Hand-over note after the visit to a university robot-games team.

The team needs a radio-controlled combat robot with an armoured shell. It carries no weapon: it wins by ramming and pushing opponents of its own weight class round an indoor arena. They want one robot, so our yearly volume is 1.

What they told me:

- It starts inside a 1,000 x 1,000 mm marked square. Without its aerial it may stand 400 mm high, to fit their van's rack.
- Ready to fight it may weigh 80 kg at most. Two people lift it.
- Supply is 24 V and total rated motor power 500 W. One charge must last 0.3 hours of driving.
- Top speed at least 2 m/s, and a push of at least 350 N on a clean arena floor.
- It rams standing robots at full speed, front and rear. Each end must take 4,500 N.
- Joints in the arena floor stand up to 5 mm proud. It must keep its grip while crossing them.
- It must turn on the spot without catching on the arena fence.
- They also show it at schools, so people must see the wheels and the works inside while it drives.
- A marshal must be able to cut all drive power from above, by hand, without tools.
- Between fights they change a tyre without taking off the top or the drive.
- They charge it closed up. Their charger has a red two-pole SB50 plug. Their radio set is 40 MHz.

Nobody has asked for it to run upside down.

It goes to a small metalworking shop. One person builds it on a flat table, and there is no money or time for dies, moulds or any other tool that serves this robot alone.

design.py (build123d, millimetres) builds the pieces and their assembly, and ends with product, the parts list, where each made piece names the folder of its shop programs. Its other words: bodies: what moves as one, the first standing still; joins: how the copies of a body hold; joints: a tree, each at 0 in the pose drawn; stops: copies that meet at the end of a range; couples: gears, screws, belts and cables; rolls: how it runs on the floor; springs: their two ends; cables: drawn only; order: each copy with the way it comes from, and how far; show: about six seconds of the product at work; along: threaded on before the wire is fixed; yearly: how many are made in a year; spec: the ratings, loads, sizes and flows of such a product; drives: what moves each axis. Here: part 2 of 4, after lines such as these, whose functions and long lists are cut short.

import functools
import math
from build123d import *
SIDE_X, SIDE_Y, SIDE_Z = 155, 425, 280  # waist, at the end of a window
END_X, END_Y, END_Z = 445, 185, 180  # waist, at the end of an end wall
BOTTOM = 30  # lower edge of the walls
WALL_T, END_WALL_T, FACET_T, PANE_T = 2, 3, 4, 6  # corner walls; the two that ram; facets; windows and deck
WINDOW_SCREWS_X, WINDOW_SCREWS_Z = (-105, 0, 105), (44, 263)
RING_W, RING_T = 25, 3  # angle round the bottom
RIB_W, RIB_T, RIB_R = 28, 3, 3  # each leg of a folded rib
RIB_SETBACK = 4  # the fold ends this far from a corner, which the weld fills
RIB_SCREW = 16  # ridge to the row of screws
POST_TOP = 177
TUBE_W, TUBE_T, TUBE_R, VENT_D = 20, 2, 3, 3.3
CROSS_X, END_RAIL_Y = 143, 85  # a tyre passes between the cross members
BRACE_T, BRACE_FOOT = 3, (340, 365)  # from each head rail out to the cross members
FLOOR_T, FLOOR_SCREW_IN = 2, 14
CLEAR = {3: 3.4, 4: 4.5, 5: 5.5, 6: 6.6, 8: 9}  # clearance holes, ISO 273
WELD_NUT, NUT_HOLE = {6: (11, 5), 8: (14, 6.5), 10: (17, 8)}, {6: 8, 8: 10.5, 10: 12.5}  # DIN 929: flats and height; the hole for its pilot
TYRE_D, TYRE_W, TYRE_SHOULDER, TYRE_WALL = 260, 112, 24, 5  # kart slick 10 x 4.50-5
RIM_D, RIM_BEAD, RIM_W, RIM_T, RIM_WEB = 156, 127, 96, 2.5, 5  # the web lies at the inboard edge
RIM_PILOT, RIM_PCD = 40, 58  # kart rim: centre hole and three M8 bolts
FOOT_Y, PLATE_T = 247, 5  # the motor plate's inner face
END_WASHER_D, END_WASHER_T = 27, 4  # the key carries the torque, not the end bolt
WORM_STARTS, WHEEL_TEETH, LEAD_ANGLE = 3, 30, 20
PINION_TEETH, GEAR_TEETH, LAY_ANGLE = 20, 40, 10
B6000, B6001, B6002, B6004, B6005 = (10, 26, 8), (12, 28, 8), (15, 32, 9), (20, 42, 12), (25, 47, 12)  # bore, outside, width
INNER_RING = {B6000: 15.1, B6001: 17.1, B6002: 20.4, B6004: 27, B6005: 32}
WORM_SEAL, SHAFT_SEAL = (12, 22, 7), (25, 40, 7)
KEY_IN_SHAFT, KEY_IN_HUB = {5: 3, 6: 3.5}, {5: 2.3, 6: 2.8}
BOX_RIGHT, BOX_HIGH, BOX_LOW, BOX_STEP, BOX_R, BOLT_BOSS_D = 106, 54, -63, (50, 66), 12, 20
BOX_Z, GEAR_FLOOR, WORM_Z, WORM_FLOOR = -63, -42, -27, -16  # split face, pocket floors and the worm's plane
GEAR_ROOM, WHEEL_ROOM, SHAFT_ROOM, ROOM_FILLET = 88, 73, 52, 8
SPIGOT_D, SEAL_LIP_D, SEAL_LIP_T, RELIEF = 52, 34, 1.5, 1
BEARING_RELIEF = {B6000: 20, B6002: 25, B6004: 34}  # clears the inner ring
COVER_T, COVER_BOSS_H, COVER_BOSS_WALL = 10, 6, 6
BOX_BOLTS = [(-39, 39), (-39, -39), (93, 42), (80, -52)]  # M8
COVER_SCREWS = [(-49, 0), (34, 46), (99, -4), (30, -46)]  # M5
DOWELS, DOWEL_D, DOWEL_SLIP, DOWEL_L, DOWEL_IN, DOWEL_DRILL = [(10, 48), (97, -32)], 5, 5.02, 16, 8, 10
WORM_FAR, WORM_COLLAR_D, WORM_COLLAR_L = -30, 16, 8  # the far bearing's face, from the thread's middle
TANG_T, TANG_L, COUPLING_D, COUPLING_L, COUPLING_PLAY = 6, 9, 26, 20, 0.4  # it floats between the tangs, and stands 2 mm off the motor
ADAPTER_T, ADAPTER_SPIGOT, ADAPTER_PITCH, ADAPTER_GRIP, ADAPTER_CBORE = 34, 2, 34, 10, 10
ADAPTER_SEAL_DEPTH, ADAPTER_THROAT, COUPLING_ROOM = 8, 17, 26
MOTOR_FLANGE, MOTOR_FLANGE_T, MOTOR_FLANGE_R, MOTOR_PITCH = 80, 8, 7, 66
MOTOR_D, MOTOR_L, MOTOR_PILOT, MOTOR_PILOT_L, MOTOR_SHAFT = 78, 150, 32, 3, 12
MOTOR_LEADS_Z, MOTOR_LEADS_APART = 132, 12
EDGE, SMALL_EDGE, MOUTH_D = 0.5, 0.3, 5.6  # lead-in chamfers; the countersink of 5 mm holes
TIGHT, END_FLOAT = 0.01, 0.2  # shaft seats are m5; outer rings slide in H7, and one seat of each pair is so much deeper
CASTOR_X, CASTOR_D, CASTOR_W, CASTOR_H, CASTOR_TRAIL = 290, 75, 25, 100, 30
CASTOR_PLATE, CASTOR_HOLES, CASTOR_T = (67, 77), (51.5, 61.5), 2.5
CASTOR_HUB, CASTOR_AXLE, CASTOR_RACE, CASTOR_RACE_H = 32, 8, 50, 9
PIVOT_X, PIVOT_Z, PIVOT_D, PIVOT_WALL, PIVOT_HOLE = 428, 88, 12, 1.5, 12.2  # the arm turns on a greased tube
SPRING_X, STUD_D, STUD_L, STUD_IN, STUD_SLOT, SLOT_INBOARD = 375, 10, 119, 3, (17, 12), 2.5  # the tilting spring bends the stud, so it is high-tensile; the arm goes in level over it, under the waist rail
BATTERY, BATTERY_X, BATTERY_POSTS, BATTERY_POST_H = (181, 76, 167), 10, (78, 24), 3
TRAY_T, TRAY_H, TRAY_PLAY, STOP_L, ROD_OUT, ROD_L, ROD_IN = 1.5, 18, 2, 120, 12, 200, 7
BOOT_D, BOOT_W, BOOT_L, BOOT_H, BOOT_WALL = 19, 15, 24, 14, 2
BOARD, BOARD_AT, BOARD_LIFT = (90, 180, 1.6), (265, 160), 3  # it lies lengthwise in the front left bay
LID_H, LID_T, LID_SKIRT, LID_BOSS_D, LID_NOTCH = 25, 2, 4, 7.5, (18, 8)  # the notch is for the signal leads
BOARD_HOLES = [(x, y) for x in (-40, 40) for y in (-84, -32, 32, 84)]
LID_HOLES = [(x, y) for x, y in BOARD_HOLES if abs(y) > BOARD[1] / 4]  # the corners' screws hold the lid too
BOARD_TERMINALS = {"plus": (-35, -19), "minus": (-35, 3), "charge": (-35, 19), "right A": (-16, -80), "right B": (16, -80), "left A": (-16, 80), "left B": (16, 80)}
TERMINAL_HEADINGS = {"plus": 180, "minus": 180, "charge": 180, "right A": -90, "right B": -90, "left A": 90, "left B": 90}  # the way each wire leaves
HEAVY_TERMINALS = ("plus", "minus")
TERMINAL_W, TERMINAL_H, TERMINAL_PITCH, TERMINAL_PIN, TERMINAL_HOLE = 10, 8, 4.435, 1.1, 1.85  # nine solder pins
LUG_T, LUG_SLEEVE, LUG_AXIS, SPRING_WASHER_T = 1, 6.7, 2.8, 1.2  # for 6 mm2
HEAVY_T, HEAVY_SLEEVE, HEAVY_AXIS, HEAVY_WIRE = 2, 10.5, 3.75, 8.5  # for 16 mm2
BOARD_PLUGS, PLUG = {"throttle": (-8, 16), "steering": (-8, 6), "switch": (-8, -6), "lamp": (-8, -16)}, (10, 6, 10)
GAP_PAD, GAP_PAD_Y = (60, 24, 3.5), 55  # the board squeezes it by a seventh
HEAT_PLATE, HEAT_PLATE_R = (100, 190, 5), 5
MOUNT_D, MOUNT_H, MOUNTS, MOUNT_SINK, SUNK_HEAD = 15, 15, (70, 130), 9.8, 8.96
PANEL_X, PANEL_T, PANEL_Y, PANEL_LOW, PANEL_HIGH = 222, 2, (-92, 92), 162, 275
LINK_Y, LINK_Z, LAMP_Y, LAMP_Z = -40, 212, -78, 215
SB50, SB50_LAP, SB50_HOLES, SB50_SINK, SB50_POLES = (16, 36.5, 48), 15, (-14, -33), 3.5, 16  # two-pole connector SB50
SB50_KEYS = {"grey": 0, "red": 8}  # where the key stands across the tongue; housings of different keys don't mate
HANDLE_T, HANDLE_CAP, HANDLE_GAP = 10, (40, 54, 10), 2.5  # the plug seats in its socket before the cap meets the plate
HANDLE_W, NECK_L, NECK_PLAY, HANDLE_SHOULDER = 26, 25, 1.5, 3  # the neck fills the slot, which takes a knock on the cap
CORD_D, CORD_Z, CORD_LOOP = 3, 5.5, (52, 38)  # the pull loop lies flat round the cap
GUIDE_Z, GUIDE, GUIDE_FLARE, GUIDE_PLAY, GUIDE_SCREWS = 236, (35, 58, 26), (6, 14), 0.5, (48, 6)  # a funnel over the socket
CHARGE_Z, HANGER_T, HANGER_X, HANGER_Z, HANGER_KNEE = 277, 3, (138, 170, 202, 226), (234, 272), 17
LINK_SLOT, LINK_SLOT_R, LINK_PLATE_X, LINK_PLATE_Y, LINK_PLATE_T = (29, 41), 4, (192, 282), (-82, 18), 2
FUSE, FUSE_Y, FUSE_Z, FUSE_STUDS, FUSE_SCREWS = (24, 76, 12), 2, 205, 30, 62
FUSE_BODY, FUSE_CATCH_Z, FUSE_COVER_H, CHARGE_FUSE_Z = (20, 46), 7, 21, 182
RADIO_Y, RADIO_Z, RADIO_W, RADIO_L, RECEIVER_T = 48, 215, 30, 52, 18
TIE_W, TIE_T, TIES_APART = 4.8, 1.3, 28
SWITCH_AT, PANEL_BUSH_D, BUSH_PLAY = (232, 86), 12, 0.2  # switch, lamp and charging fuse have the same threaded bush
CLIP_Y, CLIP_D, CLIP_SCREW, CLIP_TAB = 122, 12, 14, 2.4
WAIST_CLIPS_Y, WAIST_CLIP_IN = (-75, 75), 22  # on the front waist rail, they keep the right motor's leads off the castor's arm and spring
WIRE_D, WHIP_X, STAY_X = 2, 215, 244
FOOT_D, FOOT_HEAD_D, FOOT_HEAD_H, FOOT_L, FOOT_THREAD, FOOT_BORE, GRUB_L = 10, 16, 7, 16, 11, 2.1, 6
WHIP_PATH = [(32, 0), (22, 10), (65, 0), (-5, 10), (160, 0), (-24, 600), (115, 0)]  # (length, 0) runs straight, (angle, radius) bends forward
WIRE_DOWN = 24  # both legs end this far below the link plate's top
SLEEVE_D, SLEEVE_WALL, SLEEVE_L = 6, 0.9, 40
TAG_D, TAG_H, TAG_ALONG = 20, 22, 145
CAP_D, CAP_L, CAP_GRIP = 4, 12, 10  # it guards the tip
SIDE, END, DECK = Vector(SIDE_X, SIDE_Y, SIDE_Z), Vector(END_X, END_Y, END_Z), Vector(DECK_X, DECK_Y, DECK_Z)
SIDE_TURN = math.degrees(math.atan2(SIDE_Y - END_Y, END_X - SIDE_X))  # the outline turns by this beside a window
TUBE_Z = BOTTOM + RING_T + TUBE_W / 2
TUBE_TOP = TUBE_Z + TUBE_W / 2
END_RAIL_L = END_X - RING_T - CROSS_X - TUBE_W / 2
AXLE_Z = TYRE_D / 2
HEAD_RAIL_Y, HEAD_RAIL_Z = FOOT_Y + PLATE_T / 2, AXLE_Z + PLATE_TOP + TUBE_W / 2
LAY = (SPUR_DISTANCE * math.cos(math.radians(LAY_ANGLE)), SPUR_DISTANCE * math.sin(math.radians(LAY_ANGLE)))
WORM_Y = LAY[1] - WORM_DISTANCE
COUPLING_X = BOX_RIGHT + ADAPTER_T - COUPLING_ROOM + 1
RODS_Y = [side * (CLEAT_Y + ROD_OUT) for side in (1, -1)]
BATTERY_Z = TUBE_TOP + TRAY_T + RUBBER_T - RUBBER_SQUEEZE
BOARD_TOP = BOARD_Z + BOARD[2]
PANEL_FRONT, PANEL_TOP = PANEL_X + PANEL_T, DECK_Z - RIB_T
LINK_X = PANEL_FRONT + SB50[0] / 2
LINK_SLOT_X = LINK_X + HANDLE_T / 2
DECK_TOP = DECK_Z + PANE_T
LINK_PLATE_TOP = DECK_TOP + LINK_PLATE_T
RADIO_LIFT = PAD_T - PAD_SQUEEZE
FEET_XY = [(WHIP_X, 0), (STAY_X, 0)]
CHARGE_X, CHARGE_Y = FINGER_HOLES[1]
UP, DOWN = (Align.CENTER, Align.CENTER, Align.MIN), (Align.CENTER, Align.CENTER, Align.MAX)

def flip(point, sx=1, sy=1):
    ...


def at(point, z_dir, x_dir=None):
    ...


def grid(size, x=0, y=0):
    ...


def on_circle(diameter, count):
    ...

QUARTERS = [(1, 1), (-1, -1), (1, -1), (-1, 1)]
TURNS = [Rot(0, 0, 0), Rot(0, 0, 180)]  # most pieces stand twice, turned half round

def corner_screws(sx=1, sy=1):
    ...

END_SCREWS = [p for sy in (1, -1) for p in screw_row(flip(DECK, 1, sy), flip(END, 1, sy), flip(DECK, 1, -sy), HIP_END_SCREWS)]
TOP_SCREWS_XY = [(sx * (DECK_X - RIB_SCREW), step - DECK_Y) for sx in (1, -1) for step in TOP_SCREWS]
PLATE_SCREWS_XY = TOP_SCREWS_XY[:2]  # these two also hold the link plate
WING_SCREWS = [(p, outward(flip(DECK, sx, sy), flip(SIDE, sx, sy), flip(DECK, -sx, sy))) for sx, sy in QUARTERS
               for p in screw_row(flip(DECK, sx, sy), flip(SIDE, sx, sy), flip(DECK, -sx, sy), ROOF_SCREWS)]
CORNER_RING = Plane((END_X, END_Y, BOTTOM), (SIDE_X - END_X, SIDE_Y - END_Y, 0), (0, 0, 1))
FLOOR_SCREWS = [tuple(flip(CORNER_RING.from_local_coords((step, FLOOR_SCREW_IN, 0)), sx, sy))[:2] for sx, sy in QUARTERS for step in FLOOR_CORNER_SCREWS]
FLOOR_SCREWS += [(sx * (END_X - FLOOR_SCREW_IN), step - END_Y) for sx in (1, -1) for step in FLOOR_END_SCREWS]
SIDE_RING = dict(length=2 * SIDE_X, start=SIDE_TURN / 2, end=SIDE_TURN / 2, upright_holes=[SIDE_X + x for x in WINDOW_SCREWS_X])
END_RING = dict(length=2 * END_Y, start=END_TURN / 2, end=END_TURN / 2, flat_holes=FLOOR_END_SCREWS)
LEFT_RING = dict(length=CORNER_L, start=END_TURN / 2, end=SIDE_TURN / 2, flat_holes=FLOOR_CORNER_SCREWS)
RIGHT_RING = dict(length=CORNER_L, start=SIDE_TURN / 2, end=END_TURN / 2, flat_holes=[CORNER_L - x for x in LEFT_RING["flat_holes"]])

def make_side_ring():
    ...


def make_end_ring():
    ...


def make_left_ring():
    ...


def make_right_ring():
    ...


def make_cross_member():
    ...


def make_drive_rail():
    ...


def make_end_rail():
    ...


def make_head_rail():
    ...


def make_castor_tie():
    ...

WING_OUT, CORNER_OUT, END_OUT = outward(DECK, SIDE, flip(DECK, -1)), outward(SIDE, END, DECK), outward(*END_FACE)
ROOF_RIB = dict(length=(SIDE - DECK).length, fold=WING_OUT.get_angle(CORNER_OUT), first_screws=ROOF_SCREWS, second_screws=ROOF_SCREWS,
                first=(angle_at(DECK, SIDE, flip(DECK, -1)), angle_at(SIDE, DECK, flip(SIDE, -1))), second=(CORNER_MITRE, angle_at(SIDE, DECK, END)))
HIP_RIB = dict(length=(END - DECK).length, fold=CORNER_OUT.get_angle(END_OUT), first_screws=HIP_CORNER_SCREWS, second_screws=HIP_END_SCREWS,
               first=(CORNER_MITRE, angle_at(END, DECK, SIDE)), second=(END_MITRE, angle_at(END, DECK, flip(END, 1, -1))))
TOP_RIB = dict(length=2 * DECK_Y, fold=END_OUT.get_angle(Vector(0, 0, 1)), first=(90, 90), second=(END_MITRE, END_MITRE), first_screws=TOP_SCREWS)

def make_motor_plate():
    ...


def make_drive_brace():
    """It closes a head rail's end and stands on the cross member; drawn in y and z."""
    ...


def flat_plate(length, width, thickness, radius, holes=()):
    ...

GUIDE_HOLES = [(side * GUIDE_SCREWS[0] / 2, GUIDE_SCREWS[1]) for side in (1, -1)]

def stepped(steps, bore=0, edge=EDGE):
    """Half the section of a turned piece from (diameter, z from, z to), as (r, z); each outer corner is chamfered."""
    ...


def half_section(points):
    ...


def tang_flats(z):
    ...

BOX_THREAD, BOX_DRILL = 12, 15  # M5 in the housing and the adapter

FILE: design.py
def make_end_washer():
    with BuildPart() as washer:
        Cylinder(END_WASHER_D / 2, END_WASHER_T, align=UP)
        Hole(CLEAR[8] / 2)
    return washer.part


def box_outline():
    with BuildSketch() as outline:
        Polygon((0, -BOX_HIGH), (BOX_STEP[0], -BOX_HIGH), (BOX_STEP[1], BOX_LOW), (BOX_RIGHT, BOX_LOW), (BOX_RIGHT, BOX_HIGH), (0, BOX_HIGH), align=None)
        Circle(BOX_HIGH)
        with Locations(BOX_BOLTS[:2]):
            Circle(BOLT_BOSS_D / 2)
        fillet(outline.vertices().filter_by(lambda v: abs(v.X) > 1 and abs(v.Y) > 1), BOX_R)
    return outline.sketch


def gear_room(diameter):
    """A pocket round the wheel shaft, run together with the worm wheel's."""
    with BuildSketch() as room:
        Circle(diameter / 2)
        with Locations(LAY):
            Circle(WHEEL_ROOM / 2)
        fillet(room.vertices().filter_by(lambda v: 0 < v.X < LAY[0] - WHEEL_ROOM / 4), ROOM_FILLET)
    return room.sketch


def cover_boss():
    with BuildSketch() as boss:
        SlotCenterPoint((LAY[0] / 2, LAY[1] / 2), LAY, B6002[1] + 2 * COVER_BOSS_WALL)
        Circle(B6004[1] / 2 + COVER_BOSS_WALL)
        fillet(boss.vertices().filter_by(lambda v: 0 < v.X < LAY[0] / 2 and abs(v.Y) > 10), 12)
    return boss.sketch


def seat(bearing, depth):
    """A blind bearing seat from its mouth along -z, with a lead-in and a relief behind the inner ring."""
    Hole(bearing[1] / 2, depth)
    Cone(bearing[1] / 2 - EDGE, bearing[1] / 2 + EDGE, 2 * EDGE, align=DOWN, mode=Mode.SUBTRACT)
    if bearing in BEARING_RELIEF:
        Hole(BEARING_RELIEF[bearing] / 2, depth + RELIEF)


def blind_thread():
    CounterSinkHole(2.5, MOUTH_D / 2, BOX_THREAD, 90)  # M5
    Hole(2.1, BOX_DRILL)


WORM_MOUTH = Plane((BOX_RIGHT, WORM_Y, WORM_Z), (0, 1, 0), (1, 0, 0))
NEAR_SEAT, FAR_SEAT = ADAPTER_SPIGOT + B6001[2], BOX_RIGHT - LAY[0] - WORM_FAR + B6000[2] + END_FLOAT  # depths from the housing's face on the motor's side
SEAL_Z, ADAPTER_SPIGOT_D = PLATE_T - SEAL_LIP_T, B6001[1] - 0.05
ADAPTER_SCREWS, MOTOR_SCREWS = grid((ADAPTER_PITCH, ADAPTER_PITCH)), grid((MOTOR_PITCH, MOTOR_PITCH))


def make_housing():
    inward = (0, 0, -1)
    with BuildPart() as housing:
        extrude(box_outline(), amount=BOX_Z)
        Cylinder(SPIGOT_D / 2, PLATE_T, align=UP)
        chamfer(housing.edges().group_by(Axis.Z)[-1], EDGE)
        for diameter, floor in ((GEAR_ROOM, GEAR_FLOOR), (SHAFT_ROOM, WORM_FLOOR)):
            extrude(Pos(0, 0, floor) * gear_room(diameter), amount=BOX_Z - floor, mode=Mode.SUBTRACT)
        with Locations(at((0, 0, WORM_FLOOR), inward)):
            seat(B6005, B6005[2])
            Hole(SHAFT_SEAL[1] / 2, SEAL_Z - WORM_FLOOR)
            Hole(SEAL_LIP_D / 2)
        with Locations(at((*LAY, WORM_FLOOR), inward)):
            seat(B6002, B6002[2])
        with Locations(WORM_MOUTH):
            seat(B6001, NEAR_SEAT)
            seat(B6000, FAR_SEAT)
            with Locations(ADAPTER_SCREWS):
                blind_thread()
        with Locations([at((x, y, BOX_Z), inward) for x, y in COVER_SCREWS]):
            blind_thread()
        with Locations([at((x, y, BOX_Z), inward) for x, y in DOWELS]):
            CounterSinkHole(DOWEL_D / 2, MOUTH_D / 2, DOWEL_IN, 90)
            Hole(DOWEL_D / 2 - 0.1, DOWEL_DRILL)
        with Locations(BOX_BOLTS):
            Hole(CLEAR[8] / 2)
    return housing.part


def make_cover():
    """Its split face is z = 0."""
    with BuildPart() as cover:
        extrude(box_outline(), amount=-COVER_T)
        extrude(cover_boss(), amount=-COVER_T - COVER_BOSS_H)
        seat(B6004, B6004[2] + END_FLOAT)
        with Locations(LAY):
            seat(B6002, B6002[2] + END_FLOAT)
        for diameter, spots in ((CLEAR[8], BOX_BOLTS), (CLEAR[5], COVER_SCREWS)):
            with Locations(spots):
                Hole(diameter / 2)
        with Locations(DOWELS):
            CounterSinkHole(DOWEL_SLIP / 2, MOUTH_D / 2, None, 90)
    return cover.part


def make_adapter():
    """Between housing (z = 0) and motor; it holds the worm's bearing in, and carries the seal."""
    with BuildPart() as adapter:
        with BuildSketch():
            RectangleRounded(MOTOR_FLANGE, MOTOR_FLANGE, MOTOR_FLANGE_R)
        extrude(amount=ADAPTER_T)
        Cylinder(ADAPTER_SPIGOT_D / 2, ADAPTER_SPIGOT, align=DOWN)
        chamfer(adapter.edges().group_by(Axis.Z)[0], SMALL_EDGE)
        Hole(ADAPTER_THROAT / 2)
        with Locations(at((0, 0, -ADAPTER_SPIGOT), (0, 0, -1))):
            CounterSinkHole(WORM_SEAL[1] / 2, WORM_SEAL[1] / 2 + EDGE, ADAPTER_SEAL_DEPTH, 90)
        with Locations((0, 0, ADAPTER_T)):
            CounterSinkHole(MOTOR_PILOT / 2, MOTOR_PILOT / 2 + EDGE, COUPLING_ROOM, 90)
            with Locations(ADAPTER_SCREWS):
                CounterBoreHole(CLEAR[5] / 2, ADAPTER_CBORE / 2, ADAPTER_T - ADAPTER_GRIP)
            with Locations(MOTOR_SCREWS):
                blind_thread()
    return adapter.part


# ================================================================ controller, link and antenna
def make_heat_plate():
    with BuildPart() as plate:
        with BuildSketch():
            RectangleRounded(*HEAT_PLATE[:2], HEAT_PLATE_R)
        extrude(amount=HEAT_PLATE[2])
        with Locations(BOARD_HOLES):
            Hole(1.5)  # M3
        with Locations([(x, y, HEAT_PLATE[2]) for x, y in grid(MOUNTS)]):
            CounterSinkHole(CLEAR[4] / 2, MOUNT_SINK / 2, None, 90)
    return plate.part


def make_board():
    with BuildPart() as board:
        add(flat_plate(*BOARD, 3, [(*p, 3.2) for p in BOARD_HOLES]))
        with Locations(list(BOARD_TERMINALS.values())), GridLocations(TERMINAL_PITCH, TERMINAL_PITCH, 3, 3):
            Hole(TERMINAL_HOLE / 2)
    return board.part


def make_controller_lid():
    """It keeps chips off the board and its studs; z = 0 is the board's top."""
    with BuildPart() as lid:
        with BuildSketch(Plane.XY.offset(-LID_SKIRT)):
            RectangleRounded(*HEAT_PLATE[:2], HEAT_PLATE_R)
        extrude(amount=LID_SKIRT + LID_H)
        offset(amount=-LID_T, openings=lid.faces().sort_by(Axis.Z)[0])
        with Locations(LID_HOLES):
            Cylinder(LID_BOSS_D / 2, LID_H, align=UP)
            Hole(CLEAR[3] / 2)
        for name, (x, y) in BOARD_TERMINALS.items():  # a notch for each lug
            sleeve, axis = (HEAVY_SLEEVE, HEAVY_AXIS) if name in HEAVY_TERMINALS else (LUG_SLEEVE, LUG_AXIS)
            with Locations(Location((x, y, -LID_SKIRT), TERMINAL_HEADINGS[name])):
                Box(20, sleeve + 1, LID_SKIRT + TERMINAL_H + axis + sleeve / 2 + 1, align=(Align.MIN, Align.CENTER, Align.MIN), mode=Mode.SUBTRACT)
        with Locations((HEAT_PLATE[0] / 2, 0, -LID_SKIRT)):
            Box(4 * LID_T, LID_NOTCH[0], LID_SKIRT + LID_NOTCH[1], align=UP, mode=Mode.SUBTRACT)
    return lid.part


def make_link_plate():
    with BuildPart() as plate:
        with BuildSketch() as outline:
            with Locations((LINK_PLATE_X[0], LINK_PLATE_Y[0])):
                Rectangle(LINK_PLATE_X[1] - LINK_PLATE_X[0], LINK_PLATE_Y[1] - LINK_PLATE_Y[0], align=Align.MIN)
            fillet(outline.vertices(), 6)
            with Locations((LINK_SLOT_X, LINK_Y)):
                RectangleRounded(*LINK_SLOT, LINK_SLOT_R, mode=Mode.SUBTRACT)
        extrude(amount=LINK_PLATE_T)
        for diameter, spots in ((CLEAR[6], PLATE_SCREWS_XY), (FOOT_D + BUSH_PLAY, FEET_XY)):
            with Locations(spots):
                Hole(diameter / 2)
    return plate.part


def make_link_handle():
    """A stem that is screwed to the plug, a neck, and a cap over the deck; z = 0 is the cap's underside, x = 0 the plug's face."""
    low, middle = LINK_Z - LINK_PLATE_TOP - HANDLE_GAP, LINK_SLOT_X - LINK_X - SB50[0] / 2
    with BuildPart() as handle:
        with BuildSketch():
            with Locations((middle, 0)):
                RectangleRounded(*HANDLE_CAP[:2], 16)
        extrude(amount=HANDLE_CAP[2])
        chamfer(handle.edges().group_by(Axis.Z)[0] + handle.edges().group_by(Axis.Z)[-1], 1.5)
        with BuildSketch():
            with Locations((middle, 0)):
                RectangleRounded(LINK_SLOT[0] - 2 * NECK_PLAY, LINK_SLOT[1] - 2 * NECK_PLAY, LINK_SLOT_R)
        extrude(amount=-NECK_L)
        chamfer(handle.edges().group_by(Axis.Z)[0], 2)
        Box(HANDLE_T, HANDLE_W, -low - SB50_LAP / 2 - 1, align=(Align.MIN, Align.CENTER, Align.MAX))
        Box(HANDLE_SHOULDER, HANDLE_W, -low - SB50[2] + SB50_LAP / 2, align=(Align.MAX, Align.CENTER, Align.MAX))  # it bears on the plug's end
        with Locations([at((0, 0, low - z), (-1, 0, 0)) for z in SB50_HOLES]):
            Hole(1.15)
        with Locations(at((0, 0, CORD_Z), (1, 0, 0))):
            Hole(CORD_D / 2 + 0.25)
    return handle.part


def make_link_guide():
    """With the link panel, which is x = 0, it makes a funnel round the plug and its stem."""
    (deep, wide, high), (flare, flare_h) = GUIDE, GUIDE_FLARE
    bore = (2 * (SB50[0] + HANDLE_T + GUIDE_PLAY), SB50[1] + 2 * GUIDE_PLAY)
    with BuildPart() as guide:
        Box(deep, wide, high, align=(Align.MIN, Align.CENTER, Align.MIN))
        fillet(guide.edges().filter_by(Axis.Z).group_by(Axis.X)[-1], 3)
        Box(*bore, high, align=UP, mode=Mode.SUBTRACT)
        for z, more in ((high - flare_h, 0), (high, 2 * flare)):
            with BuildSketch(Plane.XY.offset(z)):
                Rectangle(bore[0] + more, bore[1] + more)
        loft(mode=Mode.SUBTRACT)
        with Locations([at((0, y, z), (-1, 0, 0)) for y, z in GUIDE_HOLES]):
            Hole(1.15, 13)
    return guide.part


def wire_walk(path):
    """Start, heading and end of each stretch of a wire that rises from the origin in the x-z plane."""
    point, lean, stretches = Vector(0, 0, 0), 0, []
    heading = lambda a: Vector(math.sin(math.radians(a)), 0, math.cos(math.radians(a)))
    for amount, radius in path:
        turn = amount if radius else 0
        chord = 2 * radius * math.sin(math.radians(abs(turn) / 2)) if radius else amount
        stretches.append((point, heading(lean), point := point + heading(lean + turn / 2) * chord))
        lean += turn
    return stretches


def bent_wire(path):
    with BuildPart() as wire:
        with BuildLine() as line:
            for (start, heading, end), (_, radius) in zip(wire_walk(path), path):
                TangentArc(start, end, tangent=heading) if radius else Line(start, end)
        with BuildSketch():
            Circle(WIRE_D / 2)
        sweep(path=line.line)
    return wire.part


WHIP_FOOT, STAY_FOOT = Vector(WHIP_X, 0, LINK_PLATE_TOP - WIRE_DOWN), Vector(STAY_X, 0, LINK_PLATE_TOP - WIRE_DOWN)
FORK, WHIP_WAY = WHIP_FOOT + wire_walk(WHIP_PATH)[4][0], wire_walk(WHIP_PATH)[4][1]
BESIDE = Vector(WHIP_WAY.Z, 0, -WHIP_WAY.X)
WHIP_LEAN, STAY_R = WHIP_PATH[1][0] + WHIP_PATH[3][0], WHIP_PATH[1][1]
STAY_RUN = (STAY_X - FORK.X - WIRE_D * BESIDE.X) / WHIP_WAY.X  # along the whip, to where the stay's upright leg would meet it
STAY_TANGENT = STAY_R * math.tan(math.radians(WHIP_LEAN / 2))
STAY_PATH = [((FORK + BESIDE * WIRE_D + WHIP_WAY * STAY_RUN - STAY_FOOT).Z - STAY_TANGENT, 0), (WHIP_LEAN, STAY_R), (SLEEVE_L + 2, 0)]
SLEEVE_FOOT = FORK + BESIDE * WIRE_D / 2 + WHIP_WAY * (STAY_RUN + STAY_TANGENT + 2)
WHIP_TIP = at(WHIP_FOOT + wire_walk(WHIP_PATH)[-1][2], wire_walk(WHIP_PATH)[-1][1])
FOOT_STEPS = [(FOOT_D, -FOOT_L, 0), (FOOT_HEAD_D, 0, FOOT_HEAD_H)]


def make_whip():
    return bent_wire(WHIP_PATH)


def make_stay():
    return bent_wire(STAY_PATH)


def make_sleeve():
    with BuildPart() as sleeve:
        Cylinder(SLEEVE_D / 2, SLEEVE_L, align=UP)
        Hole(SLEEVE_D / 2 - SLEEVE_WALL)
    return sleeve.part


def make_antenna_foot():
    with BuildPart() as foot:
        revolve(half_section(stepped(FOOT_STEPS)), Axis.Z)
        Hole(FOOT_BORE / 2)
        with Locations(at((0, 0, FOOT_HEAD_H / 2), (0, 1, 0))):
            Hole(1.5)  # M3
    return foot.part


def make_tag():
    with BuildPart() as tag:
        Cylinder(TAG_D / 2, TAG_H, align=UP)
        chamfer(tag.edges().group_by(Axis.Z)[0], 4)
        fillet(tag.edges().group_by(Axis.Z)[-1], 7)
        Hole(WIRE_D / 2 + 0.15)
    return tag.part


# ================================================================ bought parts
def make_rim():
    bead, half, lip = RIM_BEAD / 2, RIM_W / 2, RIM_D / 2
    with BuildPart() as rim:
        with BuildSketch(Plane.XZ) as section:
            edge, barrel = half + RIM_T, bead - RIM_T
            side = [(bead, half), (lip, half), (lip, edge + 2), (lip - 3, edge + 2), (lip - 5, edge)]
            Polygon(*side, (barrel, edge), (barrel, RIM_WEB - edge), (RIM_PILOT / 2, RIM_WEB - edge), (RIM_PILOT / 2, -edge), *[(r, -z) for r, z in side[::-1]], align=None)
            fillet(section.vertices().filter_by(lambda v: abs(v.X - barrel) < 0.01), 5)
        revolve(axis=Axis.Z)
        with Locations(on_circle(RIM_PCD, 3)):
            Hole(4.2)
        with Locations(at((1 - bead, 0, 0.6 * half), (1, 0, 0))):  # valve
            Cylinder(4, 22, align=UP)
    return rim.part


def make_tyre():
    bead, lip, half, crown = RIM_BEAD / 2, RIM_D / 2, RIM_W / 2, TYRE_D / 2
    with BuildPart() as tyre:
        with BuildSketch(Plane.XZ):
            for inset, mode in ((0, Mode.ADD), (TYRE_WALL, Mode.SUBTRACT)):
                with BuildSketch(mode=Mode.PRIVATE) as outline:
                    side = [(bead - inset, half - inset), (lip + 1, half - inset), (lip + 14, TYRE_W / 2 - inset), (crown - inset, TYRE_W / 2 - inset)]
                    Polygon(*[(r, -z) for r, z in side], *side[::-1], align=None)
                    fillet(outline.vertices().group_by(Axis.X)[-1], TYRE_SHOULDER - inset)
                    fillet(outline.vertices().filter_by(lambda v: abs(v.X - lip - 14) < 0.01), 20)
                add(outline.sketch, mode=mode)
        revolve(axis=Axis.Z)
    return tyre.part


def make_motor_stator():
    """Flange on z = 0, can, two magnets, end bells with their bearings, brush holders and the leads' grommets."""
    with BuildPart() as motor:
        with BuildSketch():
            RectangleRounded(MOTOR_FLANGE, MOTOR_FLANGE, MOTOR_FLANGE_R)
        extrude(amount=MOTOR_FLANGE_T)
        with Locations(MOTOR_SCREWS):
            Hole(CLEAR[5] / 2)
        Cylinder(MOTOR_PILOT / 2 - 0.025, MOTOR_PILOT_L, align=DOWN)
        chamfer(motor.edges().group_by(Axis.Z)[0], EDGE)
        Cylinder(MOTOR_D / 2, MOTOR_L, align=UP)
        chamfer(motor.edges().group_by(Axis.Z)[-1], 4)
        revolve(half_section([(0, 14), (16, 14), (16, 10), (36, 10), (36, 140), (16, 140), (16, 134), (0, 134)]), Axis.Z, mode=Mode.SUBTRACT)
        with BuildSketch(Plane.XY.offset(28)):  # magnets
            Circle(36.5)
            Circle(28, mode=Mode.SUBTRACT)
            Rectangle(24, MOTOR_D, mode=Mode.SUBTRACT)
        extrude(amount=70)
        with Locations((0, 24.5, 123), (0, -24.5, 123)):  # brush holders
            Box(10, 24, 12)
        with Locations([at((0, side * 37, 123), (0, side, 0)) for side in (1, -1)]):  # brush caps
            Cylinder(8, 5, align=UP)
        with Locations([at((37, side * MOTOR_LEADS_APART / 2, MOTOR_LEADS_Z), (1, 0, 0)) for side in (1, -1)]):
            Cylinder(4.5, 7, align=UP)
        with Locations((0, 0, 144)):
            Cylinder(MOTOR_SHAFT / 2 + 0.025, 2 * MOTOR_L, align=DOWN, mode=Mode.SUBTRACT)
    return motor.part


MOTOR_NOSE = COUPLING_X + COUPLING_L - TANG_L + COUPLING_PLAY - BOX_RIGHT - ADAPTER_T  # the tang's tip, from the flange


def make_motor_armature():
    with BuildPart() as armature:
        revolve(half_section(stepped([(MOTOR_SHAFT, MOTOR_NOSE, 14.1), (16, 14.1, 18), (46, 18, 28), (55, 28, 98), (46, 98, 112), (24, 112, 131),
                                      (16, 131, 133.9), (MOTOR_SHAFT, 133.9, 143)])), Axis.Z)
        with BuildSketch(Plane.XY.offset(28)):  # slots of the winding
            with PolarLocations(27, 12):
                Rectangle(5, 2.5)
        extrude(amount=70, mode=Mode.SUBTRACT)
        extrude(tang_flats(MOTOR_NOSE), amount=TANG_L, mode=Mode.SUBTRACT)
    return armature.part


def make_coupling():
    with BuildPart() as coupling:
        Cylinder(COUPLING_D / 2, COUPLING_L, align=UP)
        chamfer(coupling.edges().filter_by(GeomType.CIRCLE), 1)
        with Locations((0, 0, TANG_L / 2), (0, 0, COUPLING_L - TANG_L / 2)):
            Box(MOTOR_SHAFT + 0.2, TANG_T, TANG_L, mode=Mode.SUBTRACT)
    return coupling.part


def make_inner_ring(bearing):
    with BuildPart() as ring:
        Cylinder(INNER_RING[bearing] / 2, bearing[2], align=UP)
        Hole(bearing[0] / 2)
    return ring.part


def make_outer_ring(bearing):
    with BuildPart() as ring:
        Cylinder(bearing[1] / 2, bearing[2], align=UP)
        chamfer(ring.edges().filter_by(GeomType.CIRCLE), 0.3)
        Hole(INNER_RING[bearing] / 2 + 0.3)
    return ring.part


def make_seal(size):
    """Lip seal, DIN 3760 A: its air side on z = 0."""
    r, room, w = size[0] / 2, (size[1] - size[0]) / 2, size[2]
    case = [(0.93, 0), (1, 0.1), (1, 0.9), (0.93, 1), (0.76, 1), (0.72, 0.95), (0.72, 0.28)]
    lip = [(0.3, 0.28), (0.25, 0.42), (0.3, 0.56), (0.3, 0.76), (0.36, 0.8), (0.36, 0.88), (0.3, 0.95), (0.23, 0.95), (0, 0.72), (0.205, 0.28), (0.22, 0)]
    with BuildPart() as seal:
        revolve(half_section([(r + a * room, b * w) for a, b in case] + [(r + a * w, b * w) for a, b in lip]), Axis.Z)
    return seal.part


def make_key(key):
    with BuildPart() as bar:
        with BuildSketch():
            SlotOverall(key[1], key[0])
        extrude(amount=key[0])
        chamfer(bar.edges().group_by(Axis.Z)[0] + bar.edges().group_by(Axis.Z)[-1], 0.3)
    return bar.part


def make_castor_plate():
    crown = CASTOR_T + CASTOR_RACE_H + CASTOR_T
    with BuildPart() as plate:
        with BuildSketch():
            RectangleRounded(*CASTOR_PLATE, 2.5 * CASTOR_T)
        extrude(amount=-CASTOR_T)
        with Locations(grid(CASTOR_HOLES)):
            Hole(4.1)
        with Locations((0, 0, -CASTOR_T)):
            Cone(0.46 * CASTOR_RACE, 0.36 * CASTOR_RACE, 0.45 * CASTOR_RACE_H, align=DOWN)  # upper ball race
            Cylinder(CASTOR_AXLE / 2 + 1, crown - CASTOR_T + 0.2, align=DOWN)  # king pin
        with Locations((0, 0, -crown - 0.2)):
            Cone(0.6 * CASTOR_AXLE, 0.8 * CASTOR_AXLE + 1, 0.3 * CASTOR_AXLE, align=DOWN)
    return plate.part


CASTOR_AXLE_AT = Location((-CASTOR_TRAIL, 0, CASTOR_D / 2 - CASTOR_H), (90, 0, 0))


def make_castor_fork():
    top = -CASTOR_T - CASTOR_RACE_H
    with BuildPart() as fork:
        with BuildSketch(Plane.YZ):
            with Locations((0, top - CASTOR_H)):
                RectangleRounded(CASTOR_HUB + 2 * CASTOR_T, 2 * CASTOR_H, 2.5 * CASTOR_T)
                RectangleRounded(CASTOR_HUB, 2 * CASTOR_H - 2 * CASTOR_T, 1.5 * CASTOR_T, mode=Mode.SUBTRACT)
        extrude(amount=2 * CASTOR_D, both=True)
        with BuildSketch(Plane.XZ):
            with Locations((-CASTOR_TRAIL, CASTOR_D / 2 - CASTOR_H)):
                Circle(1.3 * CASTOR_AXLE)
            with Locations((0, top - CASTOR_RACE_H / 2)):
                Rectangle(CASTOR_RACE, CASTOR_RACE_H)
            make_hull()
        extrude(amount=CASTOR_D, both=True, mode=Mode.INTERSECT)
        with Locations((0, 0, top)):
            Cone(CASTOR_RACE / 2, 0.46 * CASTOR_RACE, 0.5 * CASTOR_RACE_H, align=UP)  # lower ball race
            Cylinder(CASTOR_AXLE / 2 + 1.1, 3 * CASTOR_RACE_H, mode=Mode.SUBTRACT)
        with Locations(CASTOR_AXLE_AT):
            Cylinder(CASTOR_AXLE / 2, CASTOR_HUB + 2 * CASTOR_T + 1.4 * CASTOR_AXLE)
        for side in (-1, 1):  # the axle's head and nut
            with BuildSketch(Plane((-CASTOR_TRAIL, side * (CASTOR_HUB / 2 + CASTOR_T), CASTOR_D / 2 - CASTOR_H), (1, 0, 0), (0, side, 0))):
                RegularPolygon(0.8 * CASTOR_AXLE, 6, major_radius=False)
            extrude(amount=0.65 * CASTOR_AXLE)
    return fork.part


def make_castor_wheel():
    with BuildPart() as wheel:
        with Locations(CASTOR_AXLE_AT):
            Cylinder(CASTOR_D / 2, CASTOR_W)
            fillet(wheel.edges().filter_by(GeomType.CIRCLE), 0.16 * CASTOR_W)
            with Locations((0, 0, CASTOR_W / 2), (0, 0, -CASTOR_W / 2)):
                Cylinder(0.33 * CASTOR_D, 0.6 * CASTOR_W, mode=Mode.SUBTRACT)
            Cylinder(0.9 * CASTOR_AXLE + 2, CASTOR_HUB - 0.4)
            Hole(CASTOR_AXLE / 2 + 0.1)
    return wheel.part


BATTERY_POST_XY = [(side * BATTERY_POSTS[0], -BATTERY_POSTS[1]) for side in (1, -1)]  # plus, minus


def make_battery():
    with BuildPart() as battery:
        with BuildSketch():
            RectangleRounded(*BATTERY[:2], 4)
        extrude(amount=BATTERY[2])
        with Locations([(x, y, BATTERY[2]) for x, y in BATTERY_POST_XY]):
            Cylinder(6, BATTERY_POST_H, align=UP)
            with Locations((0, 0, BATTERY_POST_H)):
                Hole(2.5, 10)
    return battery.part


def make_boot():
    """It snaps over a heavy lug on its post; z = 0 is the post's top."""
    with BuildPart() as boot:
        with BuildSketch(Plane.XY.offset(-BATTERY_POST_H)):
            Circle(BOOT_D / 2)
            Rectangle(BOOT_L, BOOT_W, align=(Align.MIN, Align.CENTER))
        extrude(amount=BOOT_H)
        fillet(boot.edges().group_by(Axis.Z)[-1], 1.5)
        with Locations((0, 0, -BATTERY_POST_H)):
            Cylinder(BOOT_D / 2 - BOOT_WALL, BOOT_H - BOOT_WALL, align=UP, mode=Mode.SUBTRACT)
            Box(BOOT_L, HEAVY_SLEEVE - 1, BATTERY_POST_H + HEAVY_AXIS, align=(Align.MIN, Align.CENTER, Align.MIN), mode=Mode.SUBTRACT)
        with Locations(at((BOOT_L, 0, HEAVY_AXIS), (1, 0, 0))):
            Hole(HEAVY_SLEEVE / 2, BOOT_L)
    return boot.part


def make_connector(colour):
    """SB50: both halves are alike, and each one's tongue goes into the other's shroud. z = 0 is the middle of that lap."""
    thick, wide, long = SB50
    with BuildPart() as housing:
        Box(thick / 2 - 2.05, wide - 4.1, SB50_LAP, align=(Align.MIN, Align.CENTER, Align.CENTER))
        chamfer(housing.edges().group_by(Axis.Z)[-1], 1)
        with Locations((0, 0, -SB50_LAP / 2)):
            Box(thick, wide, long - SB50_LAP, align=DOWN)
        Box(thick / 2, wide, SB50_LAP, align=(Align.MAX, Align.CENTER, Align.CENTER))
        Box(thick / 2 - 2, wide - 4, SB50_LAP, align=(Align.MAX, Align.CENTER, Align.CENTER), mode=Mode.SUBTRACT)
        with Locations((2 - thick / 2, SB50_KEYS[colour])):  # the key, and its groove in the tongue
            Box(3.8, 2.6, SB50_LAP)
        with Locations((thick / 2 - 2, SB50_KEYS[colour])):
            Box(4, 3, SB50_LAP, mode=Mode.SUBTRACT)
        with Locations([at((thick / 2, 0, z), (1, 0, 0)) for z in SB50_HOLES]):
            CounterBoreHole(CLEAR[3] / 2, 3.5, SB50_SINK)
        with Locations([at((0, side * SB50_POLES / 2, SB50_LAP / 2 - long), (0, 0, -1)) for side in (1, -1)]):
            Hole(HEAVY_WIRE / 2, 8)
    return housing.part


def make_dust_cap():
    """It is pushed over a connector's mouth, and pulled off by its tab."""
    thick, wide, _ = SB50
    with BuildPart() as cap:
        with BuildSketch(Plane.XY.offset(SB50_LAP / 2 + 2)):
            RectangleRounded(thick + 3, wide + 3, 2)
        extrude(amount=-12)
        with Locations((0, 0, SB50_LAP / 2)):
            Box(thick / 2 - 0.1, wide - 0.2, SB50_LAP, align=(Align.MAX, Align.CENTER, Align.MAX), mode=Mode.SUBTRACT)
            Box(thick / 2 - 2.15, wide - 4.3, SB50_LAP, align=(Align.MIN, Align.CENTER, Align.MAX), mode=Mode.SUBTRACT)
        with Locations((0, 0, SB50_LAP / 2 + 2)):
            Box(3, 16, 10, align=UP)
    return cap.part


def make_link_loop():
    """The wire that bridges the plug's two poles."""
    with BuildPart() as loop:
        with BuildLine(Plane.YZ) as line:
            FilletPolyline((-SB50_POLES / 2, -8), (-SB50_POLES / 2, 24), (SB50_POLES / 2, 24), (SB50_POLES / 2, -8), radius=SB50_POLES / 2 - 0.5)
        with BuildSketch(Plane.XY.offset(-8)):
            with Locations((0, -SB50_POLES / 2)):
                Circle(HEAVY_WIRE / 2)
        sweep(path=line.line)
    return loop.part

def make_pull_cord():
    """A loop whose side along x lies in the cap; the knot joins its ends."""
    half, reach = CORD_LOOP[0] / 2, CORD_LOOP[1]
    with BuildPart() as cord:
        with BuildLine() as line:
            FilletPolyline((-half, -reach / 3), (-half, 0), (half, 0), (half, -reach / 3), radius=half - HANDLE_CAP[0] / 2)
            FilletPolyline((half, -reach / 3), (half, -reach), (-half, -reach), (-half, -reach / 3 - 1), radius=20)
        with BuildSketch(Plane.XZ.offset(reach / 3)):
            with Locations((-half, 0)):
                Circle(CORD_D / 2)
        sweep(path=line.wire())
        with Locations((-half, -reach / 3)):
            Sphere(CORD_D)
    return cord.part


def make_fuse():
    with BuildPart() as holder:
        with BuildSketch():
            RectangleRounded(*FUSE[:2], 4)
        extrude(amount=4)
        with BuildSketch():
            RectangleRounded(*FUSE_BODY, 3)
        extrude(amount=FUSE[2])
        with Locations((0, 0, FUSE_CATCH_Z)), GridLocations(FUSE_BODY[0], 0, 2, 1):  # grooves for the cover's barbs
            Box(1.2, 16, 1.6, mode=Mode.SUBTRACT)
        with Locations((0, 0, FUSE[2])):
            Box(12, 14, 7, align=UP)  # the fuse's body
            with GridLocations(0, FUSE_STUDS, 1, 2):
                Cylinder(6, 1, align=UP)
                with Locations((0, 0, 1)):
                    Hole(2.5, 10)
        with GridLocations(0, FUSE_SCREWS, 1, 2):
            Hole(CLEAR[4] / 2)
    return holder.part


def make_fuse_cover():
    """It stands on the holder's foot, with notches for the lugs."""
    wall, inside = 1.2, (FUSE_BODY[0] + 0.2, FUSE_BODY[1] + 2)
    with BuildPart() as cover:
        with Locations((0, 0, 4)):
            Box(inside[0] + 2 * wall, inside[1] + 2 * wall, FUSE_COVER_H, align=UP)
            Box(*inside, FUSE_COVER_H - wall, align=UP, mode=Mode.SUBTRACT)
            Box(HEAVY_SLEEVE + 1, FUSE[1], FUSE_COVER_H - 2 * wall, align=UP, mode=Mode.SUBTRACT)
        with Locations((FUSE[0] / 2, -FUSE_STUDS / 2, 4)):
            Box(FUSE[0] / 2, LUG_SLEEVE + 1, FUSE_COVER_H - 2 * wall, align=UP, mode=Mode.SUBTRACT)
        with Locations([at((side * inside[0] / 2, 0, FUSE_CATCH_Z), (0, 1, 0)) for side in (1, -1)]):
            Cylinder(0.6, 14)
    return cover.part


def make_charge_fuse():
    with BuildPart() as holder:
        revolve(half_section(stepped([(12, -32, 0), (15, 0, 3), (13, 3, 14)])), Axis.Z)
        with Locations((-3.5, 0, -32), (3.5, 0, -32)):
            Box(0.8, 6.3, 8, align=DOWN)
    return holder.part


def make_receiver():
    with BuildPart() as case:
        Box(RADIO_W, RADIO_L, RECEIVER_T, align=UP)
        fillet(case.edges().filter_by(Axis.Y), 2)
    return case.part


def make_tie():
    """Drawn tight round receiver and panel; x = 0 is the panel's front."""
    front, back = RADIO_LIFT + RECEIVER_T, -PANEL_T - 0.4
    with BuildPart() as tie:
        with BuildSketch():
            with Locations(((front + back) / 2, 0)):
                RectangleRounded(front - back + 2 * TIE_T, RADIO_W + 2 * TIE_T, 2 + TIE_T)
                RectangleRounded(front - back, RADIO_W, 2, mode=Mode.SUBTRACT)
        extrude(amount=TIE_W / 2, both=True)
        with Locations((front, 6)):
            Box(5.6, 8, 7.9, align=(Align.MIN, Align.CENTER, Align.CENTER))
    return tie.part


def make_cable_clip():
    band, wide, end = CLIP_TAB / 2, 10, CLIP_SCREW + 5
    with BuildPart() as clip:
        with BuildSketch(Plane.XZ):
            with Locations((0, CLIP_D / 2 + band)):
                Circle(CLIP_D / 2 + band)
            Rectangle(end, 2 * band, align=Align.MIN)
            with Locations((0, CLIP_D / 2 + band)):
                Circle(CLIP_D / 2, mode=Mode.SUBTRACT)
        extrude(amount=wide / 2, both=True)
        with Locations((CLIP_SCREW, 0)):
            Hole(2.2)
    return clip.part


def make_lamp():
    with BuildPart() as lamp:
        revolve(half_section(stepped([(12, -24, 0), (14, 0, 2), (8, 2, 3.5)])), Axis.Z)
        with Locations((-2.4, 0, -24), (2.4, 0, -24)):
            Cylinder(0.75, 15, align=DOWN)
    return lamp.part


def make_switch():
    with BuildPart() as switch:
        revolve(half_section(stepped([(12, -18, 0), (16, 0, 3), (11, 3, 12)], edge=1)), Axis.Z)
        with Locations((-2.5, 0, -18), (2.5, 0, -18)):
            Box(0.8, 2.8, 5, align=DOWN)
    return switch.part


def make_switch_plug():
    """It is pushed onto the switch's two tabs."""
    with BuildPart() as plug:
        Box(10, 6, 13, align=DOWN)
        with GridLocations(5, 0, 2, 1):
            Box(0.76, 2.8, 5, align=DOWN, mode=Mode.SUBTRACT)
    return plug.part


def ring_lug(palm, thickness, sleeve, axis, start, end, wire):
    """A crimped ring for M5; its sleeve runs along x from start to end."""
    with BuildPart() as lug:
        with BuildSketch():
            Circle(palm / 2)
            Rectangle(start + 1, 0.7 * sleeve, align=(Align.MIN, Align.CENTER))
            Circle(2.65, mode=Mode.SUBTRACT)
        extrude(amount=thickness)
        with BuildSketch(Plane.YZ.offset(start)):
            with Locations((0, axis)):
                Circle(sleeve / 2)
        extrude(amount=end - start)
        with Locations(at((end, 0, axis), (1, 0, 0))):
            Hole(wire / 2 + 0.1, 7)
    return lug.part


def make_ring_terminal():
    return ring_lug(9.5, LUG_T, LUG_SLEEVE, LUG_AXIS, 7.5, 21.8, 5)


def make_heavy_lug():
    return ring_lug(12, HEAVY_T, HEAVY_SLEEVE, HEAVY_AXIS, 9, 26, HEAVY_WIRE)


def make_board_terminal():
    with BuildPart() as terminal:
        Box(TERMINAL_W, TERMINAL_W, TERMINAL_H, align=UP)
        with GridLocations(TERMINAL_PITCH, TERMINAL_PITCH, 3, 3):
            Box(TERMINAL_PIN, TERMINAL_PIN, BOARD[2] + 1, align=DOWN)
        with Locations((0, 0, TERMINAL_H)):
            Hole(2.5, TERMINAL_H - 1)
    return terminal.part


def make_board_plug():
    # A keyed header and the plug in it, drawn as one piece
    with BuildPart() as plug:
        Box(PLUG[0], PLUG[1], 7, align=UP)
        Box(PLUG[0] - 2, PLUG[1] - 2, PLUG[2], align=UP)
    return plug.part


def make_antenna_plug():
    """A slit sleeve that springs onto the wire."""
    with BuildPart() as plug:
        Cylinder(1.35, 14, align=DOWN)
        Hole(WIRE_D / 2 - 0.04)
        Box(2, 0.4, 7, align=(Align.MIN, Align.CENTER, Align.MAX), mode=Mode.SUBTRACT)
    return plug.part


def make_whip_cap():
    with BuildPart() as cap:
        Cylinder(CAP_D / 2, CAP_L, align=UP)
        fillet(cap.edges().group_by(Axis.Z)[-1], 1.5)
        Hole(WIRE_D / 2 - 0.1, CAP_GRIP)
    return cap.part


def make_gap_pad():
    return flat_plate(*GAP_PAD, 1)


def make_rubber_mount():
    with BuildPart() as mount:
        revolve(half_section(stepped([(4, -10, 0), (MOUNT_D, 0, MOUNT_H)])), Axis.Z)
        with Locations((0, 0, MOUNT_H)):
            Hole(2, 4)
    return mount.part


def make_rod(diameter, length, align=DOWN):
    with BuildPart() as rod:
        Cylinder(diameter / 2, length, align=align)
        chamfer(rod.edges().filter_by(GeomType.CIRCLE), EDGE)
    return rod.part


def make_washer(bore, outside, thickness):
    with BuildPart() as washer:
        Cylinder(outside / 2, thickness, align=UP)
        Hole(bore / 2)
    return washer.part


def make_spring_washer():
    """DIN 127 B M5, pressed flat."""
    with BuildPart() as washer:
        add(make_washer(5.6, 9.2, SPRING_WASHER_T))
        with Locations(Location((4.6, 0, SPRING_WASHER_T / 2), (30, 0, 0))):
            Box(4.6, 0.3, 4 * SPRING_WASHER_T, mode=Mode.SUBTRACT)
    return washer.part


def make_weld_nut(thread):
    with BuildPart() as nut:
        add(make_nut(thread, *WELD_NUT[thread]))
        Cylinder(NUT_HOLE[thread] / 2 - 0.05, 0.5, align=DOWN)
        Hole(thread / 2)
    return nut.part


def make_nut(thread, flats, height, collar=0):
    with BuildPart() as nut:
        with BuildSketch():
            RegularPolygon(flats / 2, 6, major_radius=False)
        extrude(amount=height)
        if collar:
            with Locations((0, 0, height)):
                Cone(0.47 * flats, 0.4 * flats, collar, align=UP)
        Hole(thread / 2)
    return nut.part


def screw(thread, length, head, key, tip=0.6):
    """A screw from its head's outline (r, z); the shank points down, and key is the socket's width."""
    r, top = thread / 2, head[-1][1]
    with BuildPart() as part:
        revolve(half_section([(0, -length), (r - min(tip, 0.8 * r), -length), (r, tip - length), (r, head[0][1]), *head[head[0][0] == r:], (0, top)]), Axis.Z)
        with BuildSketch(Plane.XY.offset(top)):
            RegularPolygon(key / 2, 6, major_radius=False)
        extrude(amount=-0.55 * key, mode=Mode.SUBTRACT)
    return part.part


def make_cap_screw(thread, length):
    """ISO 4762."""
    r, key = {3: (2.75, 2.5), 5: (4.25, 4), 8: (6.5, 6)}[thread]
    return screw(thread, length, [(r, 0), (r, 0.9 * thread), (0.9 * r, thread)], key, min(0.12 * thread, 0.6))


def make_button_screw(thread, length):
    """ISO 7380."""
    r, h, key = {3: (2.85, 1.65, 2), 4: (3.8, 2.2, 2.5), 5: (4.75, 2.75, 3), 8: (7, 4.4, 5)}[thread]
    return screw(thread, length, [(r, 0), (r, 0.15 * h), (0.9 * r, 0.4 * h), (0.42 * r, h)], key, min(0.12 * thread, 0.6))


def make_panel_screw(length):
    """ISO 7380-2 M6: the flange is its washer."""
    return screw(6, length, [(6.8, 0), (6.8, 0.9), (5, 1.2), (4.2, 2.4), (2.6, 3.3)], 4)


def make_grub_screw():
    """ISO 4026 M3."""
    return screw(3, GRUB_L, [(1.5, -0.3), (1.2, 0)], 1.5, 0.36)


def make_sunk_screw():
    """ISO 10642 M4 x 8."""
    return screw(4, 8, [(2, 2 - SUNK_HEAD / 2), (SUNK_HEAD / 2, 0)], 2.5, 0.4)


def make_tapping_screw(thread, length):
    r = 0.95 * thread
    return screw(thread, length, [(r, 0), (r, 0.48 * thread), (0.65 * r, 0.83 * thread)], 0.7 * thread, 0.8 * thread)


# ================================================================ places
DRIVES = [turn * Plane((0, -FOOT_Y, AXLE_Z), (1, 0, 0), (0, -1, 0)).location for turn in TURNS]  # right, left
WHEEL_PHASE = LAY_ANGLE + 180 / GEAR_TEETH  # a gap of the output gear faces a tooth of the pinion
WORM_PHASE = -((LAY_ANGLE + 90) % (360 / WHEEL_TEETH)) * WHEEL_TEETH / WORM_STARTS  # a groove of the worm lies under a tooth of its wheel
WHEELS = [drive * Rot(0, 0, WHEEL_PHASE) for drive in DRIVES]
LAYS = [drive * Location((*LAY, 0), LAY_ANGLE) for drive in DRIVES]
MOUTHS = [drive * WORM_MOUTH.location for drive in DRIVES]
WORMS = [mouth * Location((0, 0, LAY[0] - BOX_RIGHT), WORM_PHASE) for mouth in MOUTHS]
MOTORS = [mouth * Pos(0, 0, ADAPTER_T) for mouth in MOUTHS]
CASTORS = [Pos(side * CASTOR_X, 0, CASTOR_H) for side in (1, -1)]
PIVOTS = [turn * at((PIVOT_X, 0, PIVOT_Z), (0, 1, 0), (1, 0, 0)) for turn in TURNS]
STUDS = [turn * Pos(SPRING_X, 0, 0) for turn in TURNS]
BOARD_PLACE = Location(BOARD_AT, 90)
BATTERIES = [Pos(BATTERY_X, 0, BATTERY_Z) * turn * Pos(0, -BATTERY[1] / 2, 0) for turn in TURNS]
RODS, TRAY_ENDS = [Pos(BATTERY_X, y, 0) for y in RODS_Y], [Pos(BATTERY_X, 0, TUBE_TOP + TRAY_T) * turn for turn in TURNS]
OVER = Rot(180, 0, 0)
LINK_SOCKET = Pos(LINK_X, LINK_Y, LINK_Z)
LINK_PLUG = LINK_SOCKET * Rot(0, 180, 0)
CHARGE_SOCKET = Location((CHARGE_X, CHARGE_Y, CHARGE_Z), -90)
SOCKET_HOLES = [socket * at((0, 0, z), (1, 0, 0)) for socket in (LINK_SOCKET, CHARGE_SOCKET) for z in SB50_HOLES]
FUSE_PLACE = at((PANEL_X, FUSE_Y, FUSE_Z), (-1, 0, 0), (0, -1, 0))
RADIO_PLACE = at((PANEL_FRONT, RADIO_Y, RADIO_Z), (1, 0, 0), (0, 1, 0))
SWITCH_PLACE = Pos(*SWITCH_AT, DECK_TOP)
LAMP_PLACE, CHARGE_FUSE_PLACE = (at((PANEL_FRONT, LAMP_Y, z), (1, 0, 0), (0, 1, 0)) for z in (LAMP_Z, CHARGE_FUSE_Z))
WAIST_CLIP_X = END_X - WAIST_CLIP_IN - CLIP_SCREW
CLIPS = [Location((x, CLIP_Y, TUBE_TOP), 90) for x in (BATTERY_X, -CROSS_X)]
WAIST_CLIPS = [Pos(WAIST_CLIP_X, y, POST_TOP) for y in WAIST_CLIPS_Y]
ANTENNA_FEET = [Pos(x, y, LINK_PLATE_TOP) for x, y in FEET_XY]


def post(battery, pole, heading):
    return Location((BATTERIES[battery] * Pos(*BATTERY_POST_XY[pole], BATTERY[2] + BATTERY_POST_H)).position, heading)


def board_post(name):
    return BOARD_PLACE * Location((*BOARD_TERMINALS[name], BOARD_TOP + TERMINAL_H), TERMINAL_HEADINGS[name])


# Each lug: z is its screw's axis, x the way its wire leaves. The charging branch's ring lies on the fuse's outgoing lug.
BATTERY_LUGS = {"right plus": post(0, 0, 30), "right minus": post(0, 1, 110), "left plus": post(1, 0, -110), "left minus": post(1, 1, 0)}
FUSE_LUGS = {name: FUSE_PLACE * Location((0, side * FUSE_STUDS / 2, FUSE[2] + 1), side * 90) for name, side in (("fuse in", 1), ("fuse out", -1))}
HEAVY_LUGS = BATTERY_LUGS | FUSE_LUGS | {name: board_post(name) for name in HEAVY_TERMINALS}
LUGS = {name: board_post(name) for name in BOARD_TERMINALS if name not in HEAVY_TERMINALS} | {"branch": FUSE_LUGS["fuse out"] * Location((0, 0, HEAVY_T), 90)}
LUG_TOPS = {name: place * Pos(0, 0, thickness) for lot, thickness in ((HEAVY_LUGS, HEAVY_T), (LUGS, LUG_T)) for name, place in lot.items()}
BOARD_STACKS, LONG_STACKS = [LUG_TOPS[name] for name in BOARD_TERMINALS], [LUG_TOPS[name] for name in (*BATTERY_LUGS, "fuse in", "branch")]
PLUG_PLACES = {name: BOARD_PLACE * Pos(x, y, BOARD_TOP) for name, (x, y) in BOARD_PLUGS.items()}


def wall_corners(sx, sy):
    return Vector(sx * SIDE_X, sy * SIDE_Y, BOTTOM), Vector(sx * END_X, sy * END_Y, BOTTOM), flip(SIDE, sx, sy)


def waist_place(start, end, inward, along, length):
    """An angle's heel on the wall's upper edge: one leg down the wall, the other inward."""
    way = (end - start).normalized()
    if way.cross(inward).Z > 0:
        return at(start + way * along, inward, way)
    return at(start + way * (along + length), inward, -way)


def post_place(sx, sy):
    top_down = sx * sy > 0
    return at((sx * END_X, sy * END_Y, POST_TOP + RIB_SETBACK if not top_down else BOTTOM + RING_W - RIB_SETBACK), (sx, 0, 0), (0, 0, 1 if top_down else -1))


def key_place(diameter, key, z):
    return at((diameter / 2 - KEY_IN_SHAFT[key[0]], 0, z), (1, 0, 0), (0, 0, 1))


def window_screws(z):
    return {f"window {k + 1}": [turn * at((x, -SIDE_Y - PANE_T, z), (0, -1, 0)) for x in WINDOW_SCREWS_X] for k, turn in enumerate(TURNS)}


# Panel screws by what they hold, in the order of their copies.
PANEL_SCREWS = {
    "floor": [Pos(x, y, BOTTOM - FLOOR_T) * OVER for x, y in FLOOR_SCREWS],
    **window_screws(WINDOW_SCREWS_Z[1]),
    **{f"corner {k + 1}": [at(p + flip(CORNER_OUT, *q) * FACET_T, flip(CORNER_OUT, *q)) for p in corner_screws(*q)] for k, q in enumerate(QUARTERS)},
    **{f"end {k + 1}": [turn * at(p + END_OUT * FACET_T, END_OUT) for p in END_SCREWS] for k, turn in enumerate(TURNS)},
}
LONG_SCREWS = {
    **window_screws(WINDOW_SCREWS_Z[0]),
    "deck": [Pos(x, y, LINK_PLATE_TOP if (x, y) in PLATE_SCREWS_XY else DECK_TOP) for x, y in TOP_SCREWS_XY],
    "left wing": [at(p + n * PANE_T, n) for p, n in WING_SCREWS if p.Y > 0],
    "right wing": [at(p + n * PANE_T, n) for p, n in WING_SCREWS if p.Y < 0],
}


def bar_nuts(bar):
    """The rows of weld nuts inside an angle."""
    return [[Pos(x, FLOOR_SCREW_IN, RING_T) for x in bar.get("flat_holes", ())],
            [at((x, RING_T, WINDOW_SCREWS_Z[0] - BOTTOM), (0, 1, 0), (1, 0, 0)) for x in bar.get("upright_holes", ())]]


def rib_nuts(rib, hand=1):
    """The rows of weld nuts under a rib's two legs."""
    return [[Rot(hand * fold, 0, 0) * Pos(x, side * hand * RIB_SCREW, -RIB_T) * OVER for x in rib.get(screws, ())]
            for screws, side, fold in (("first_screws", 1, 0), ("second_screws", -1, rib["fold"]))]


def twice(place):
    return [turn * place for turn in TURNS]


# The bars and ribs that carry the panels' weld nuts: their places, and their rows of nuts.
BARS = {"Side ring": (twice(Pos(-SIDE_X, -SIDE_Y, BOTTOM)), bar_nuts(SIDE_RING)),
        "End ring": (twice(Location((END_X, -END_Y, BOTTOM), 90)), bar_nuts(END_RING)),
        "Left corner ring": (twice(CORNER_RING.location), bar_nuts(LEFT_RING)),
        "Right corner ring": (twice(Location((SIDE_X, -SIDE_Y, BOTTOM), SIDE_TURN)), bar_nuts(RIGHT_RING)),
        "Left roof rib": (twice(at(DECK, WING_OUT, SIDE - DECK)), rib_nuts(ROOF_RIB)),
        "Right roof rib": (twice(at(flip(DECK, 1, -1), flip(WING_OUT, 1, -1), flip(SIDE - DECK, 1, -1))), rib_nuts(ROOF_RIB, -1)),
        "Left hip rib": (twice(at(DECK, CORNER_OUT, END - DECK)), rib_nuts(HIP_RIB)),
        "Right hip rib": (twice(at(flip(DECK, 1, -1), flip(CORNER_OUT, 1, -1), flip(END - DECK, 1, -1))), rib_nuts(HIP_RIB, -1)),
        "Top rib": (twice(Location(flip(DECK, 1, -1), 90)), rib_nuts(TOP_RIB))}
NUT_ROWS = [(f"{name}-{k}", [place * nut for nut in row]) for name, (places, rows) in BARS.items() for k, place in enumerate(places, 1) for row in rows if row]


def copies(piece, places, *more):
    """The piece at each place, after any further moves within that place."""
    return [functools.reduce(lambda a, b: a * b, more, place) * piece for place in places]


def patterned(places, spots, z, turn=Rot(0, 0, 0)):
    return [place * Pos(x, y, z) * turn for place in places for x, y in spots]


if __name__ == "__main__":
    assembly = Compound(children=[
        *copies(make_side_ring(), BARS["Side ring"][0]),  # Side ring
        *copies(make_end_ring(), BARS["End ring"][0]),  # End ring
        *copies(make_left_ring(), BARS["Left corner ring"][0]),  # Left corner ring
        *copies(make_right_ring(), BARS["Right corner ring"][0]),  # Right corner ring
        *copies(make_cross_member(), [Location((side * CROSS_X, 0, TUBE_Z), 90) for side in (1, -1)]),  # Cross member
        *copies(make_drive_rail(), TURNS, Pos(0, TUBE_W / 2 - FOOT_Y, TUBE_Z)),  # Drive rail
        *copies(make_end_rail(), patterned(TURNS, [(END_X - RING_T - END_RAIL_L / 2, side * END_RAIL_Y) for side in (1, -1)], TUBE_Z)),  # End rail
        *copies(make_motor_plate(), DRIVES),  # Motor plate
        *copies(make_head_rail(), TURNS, Pos(0, -HEAD_RAIL_Y, HEAD_RAIL_Z)),  # Head rail
        *copies(make_drive_brace(), [turn * Plane.YZ.offset(side * CROSS_X - BRACE_T / 2).location for turn in TURNS[::-1] for side in (1, -1)]),  # Drive brace
        *copies(make_castor_tie(), STUDS, Location((0, 0, TUBE_Z), 90)),  # Castor tie
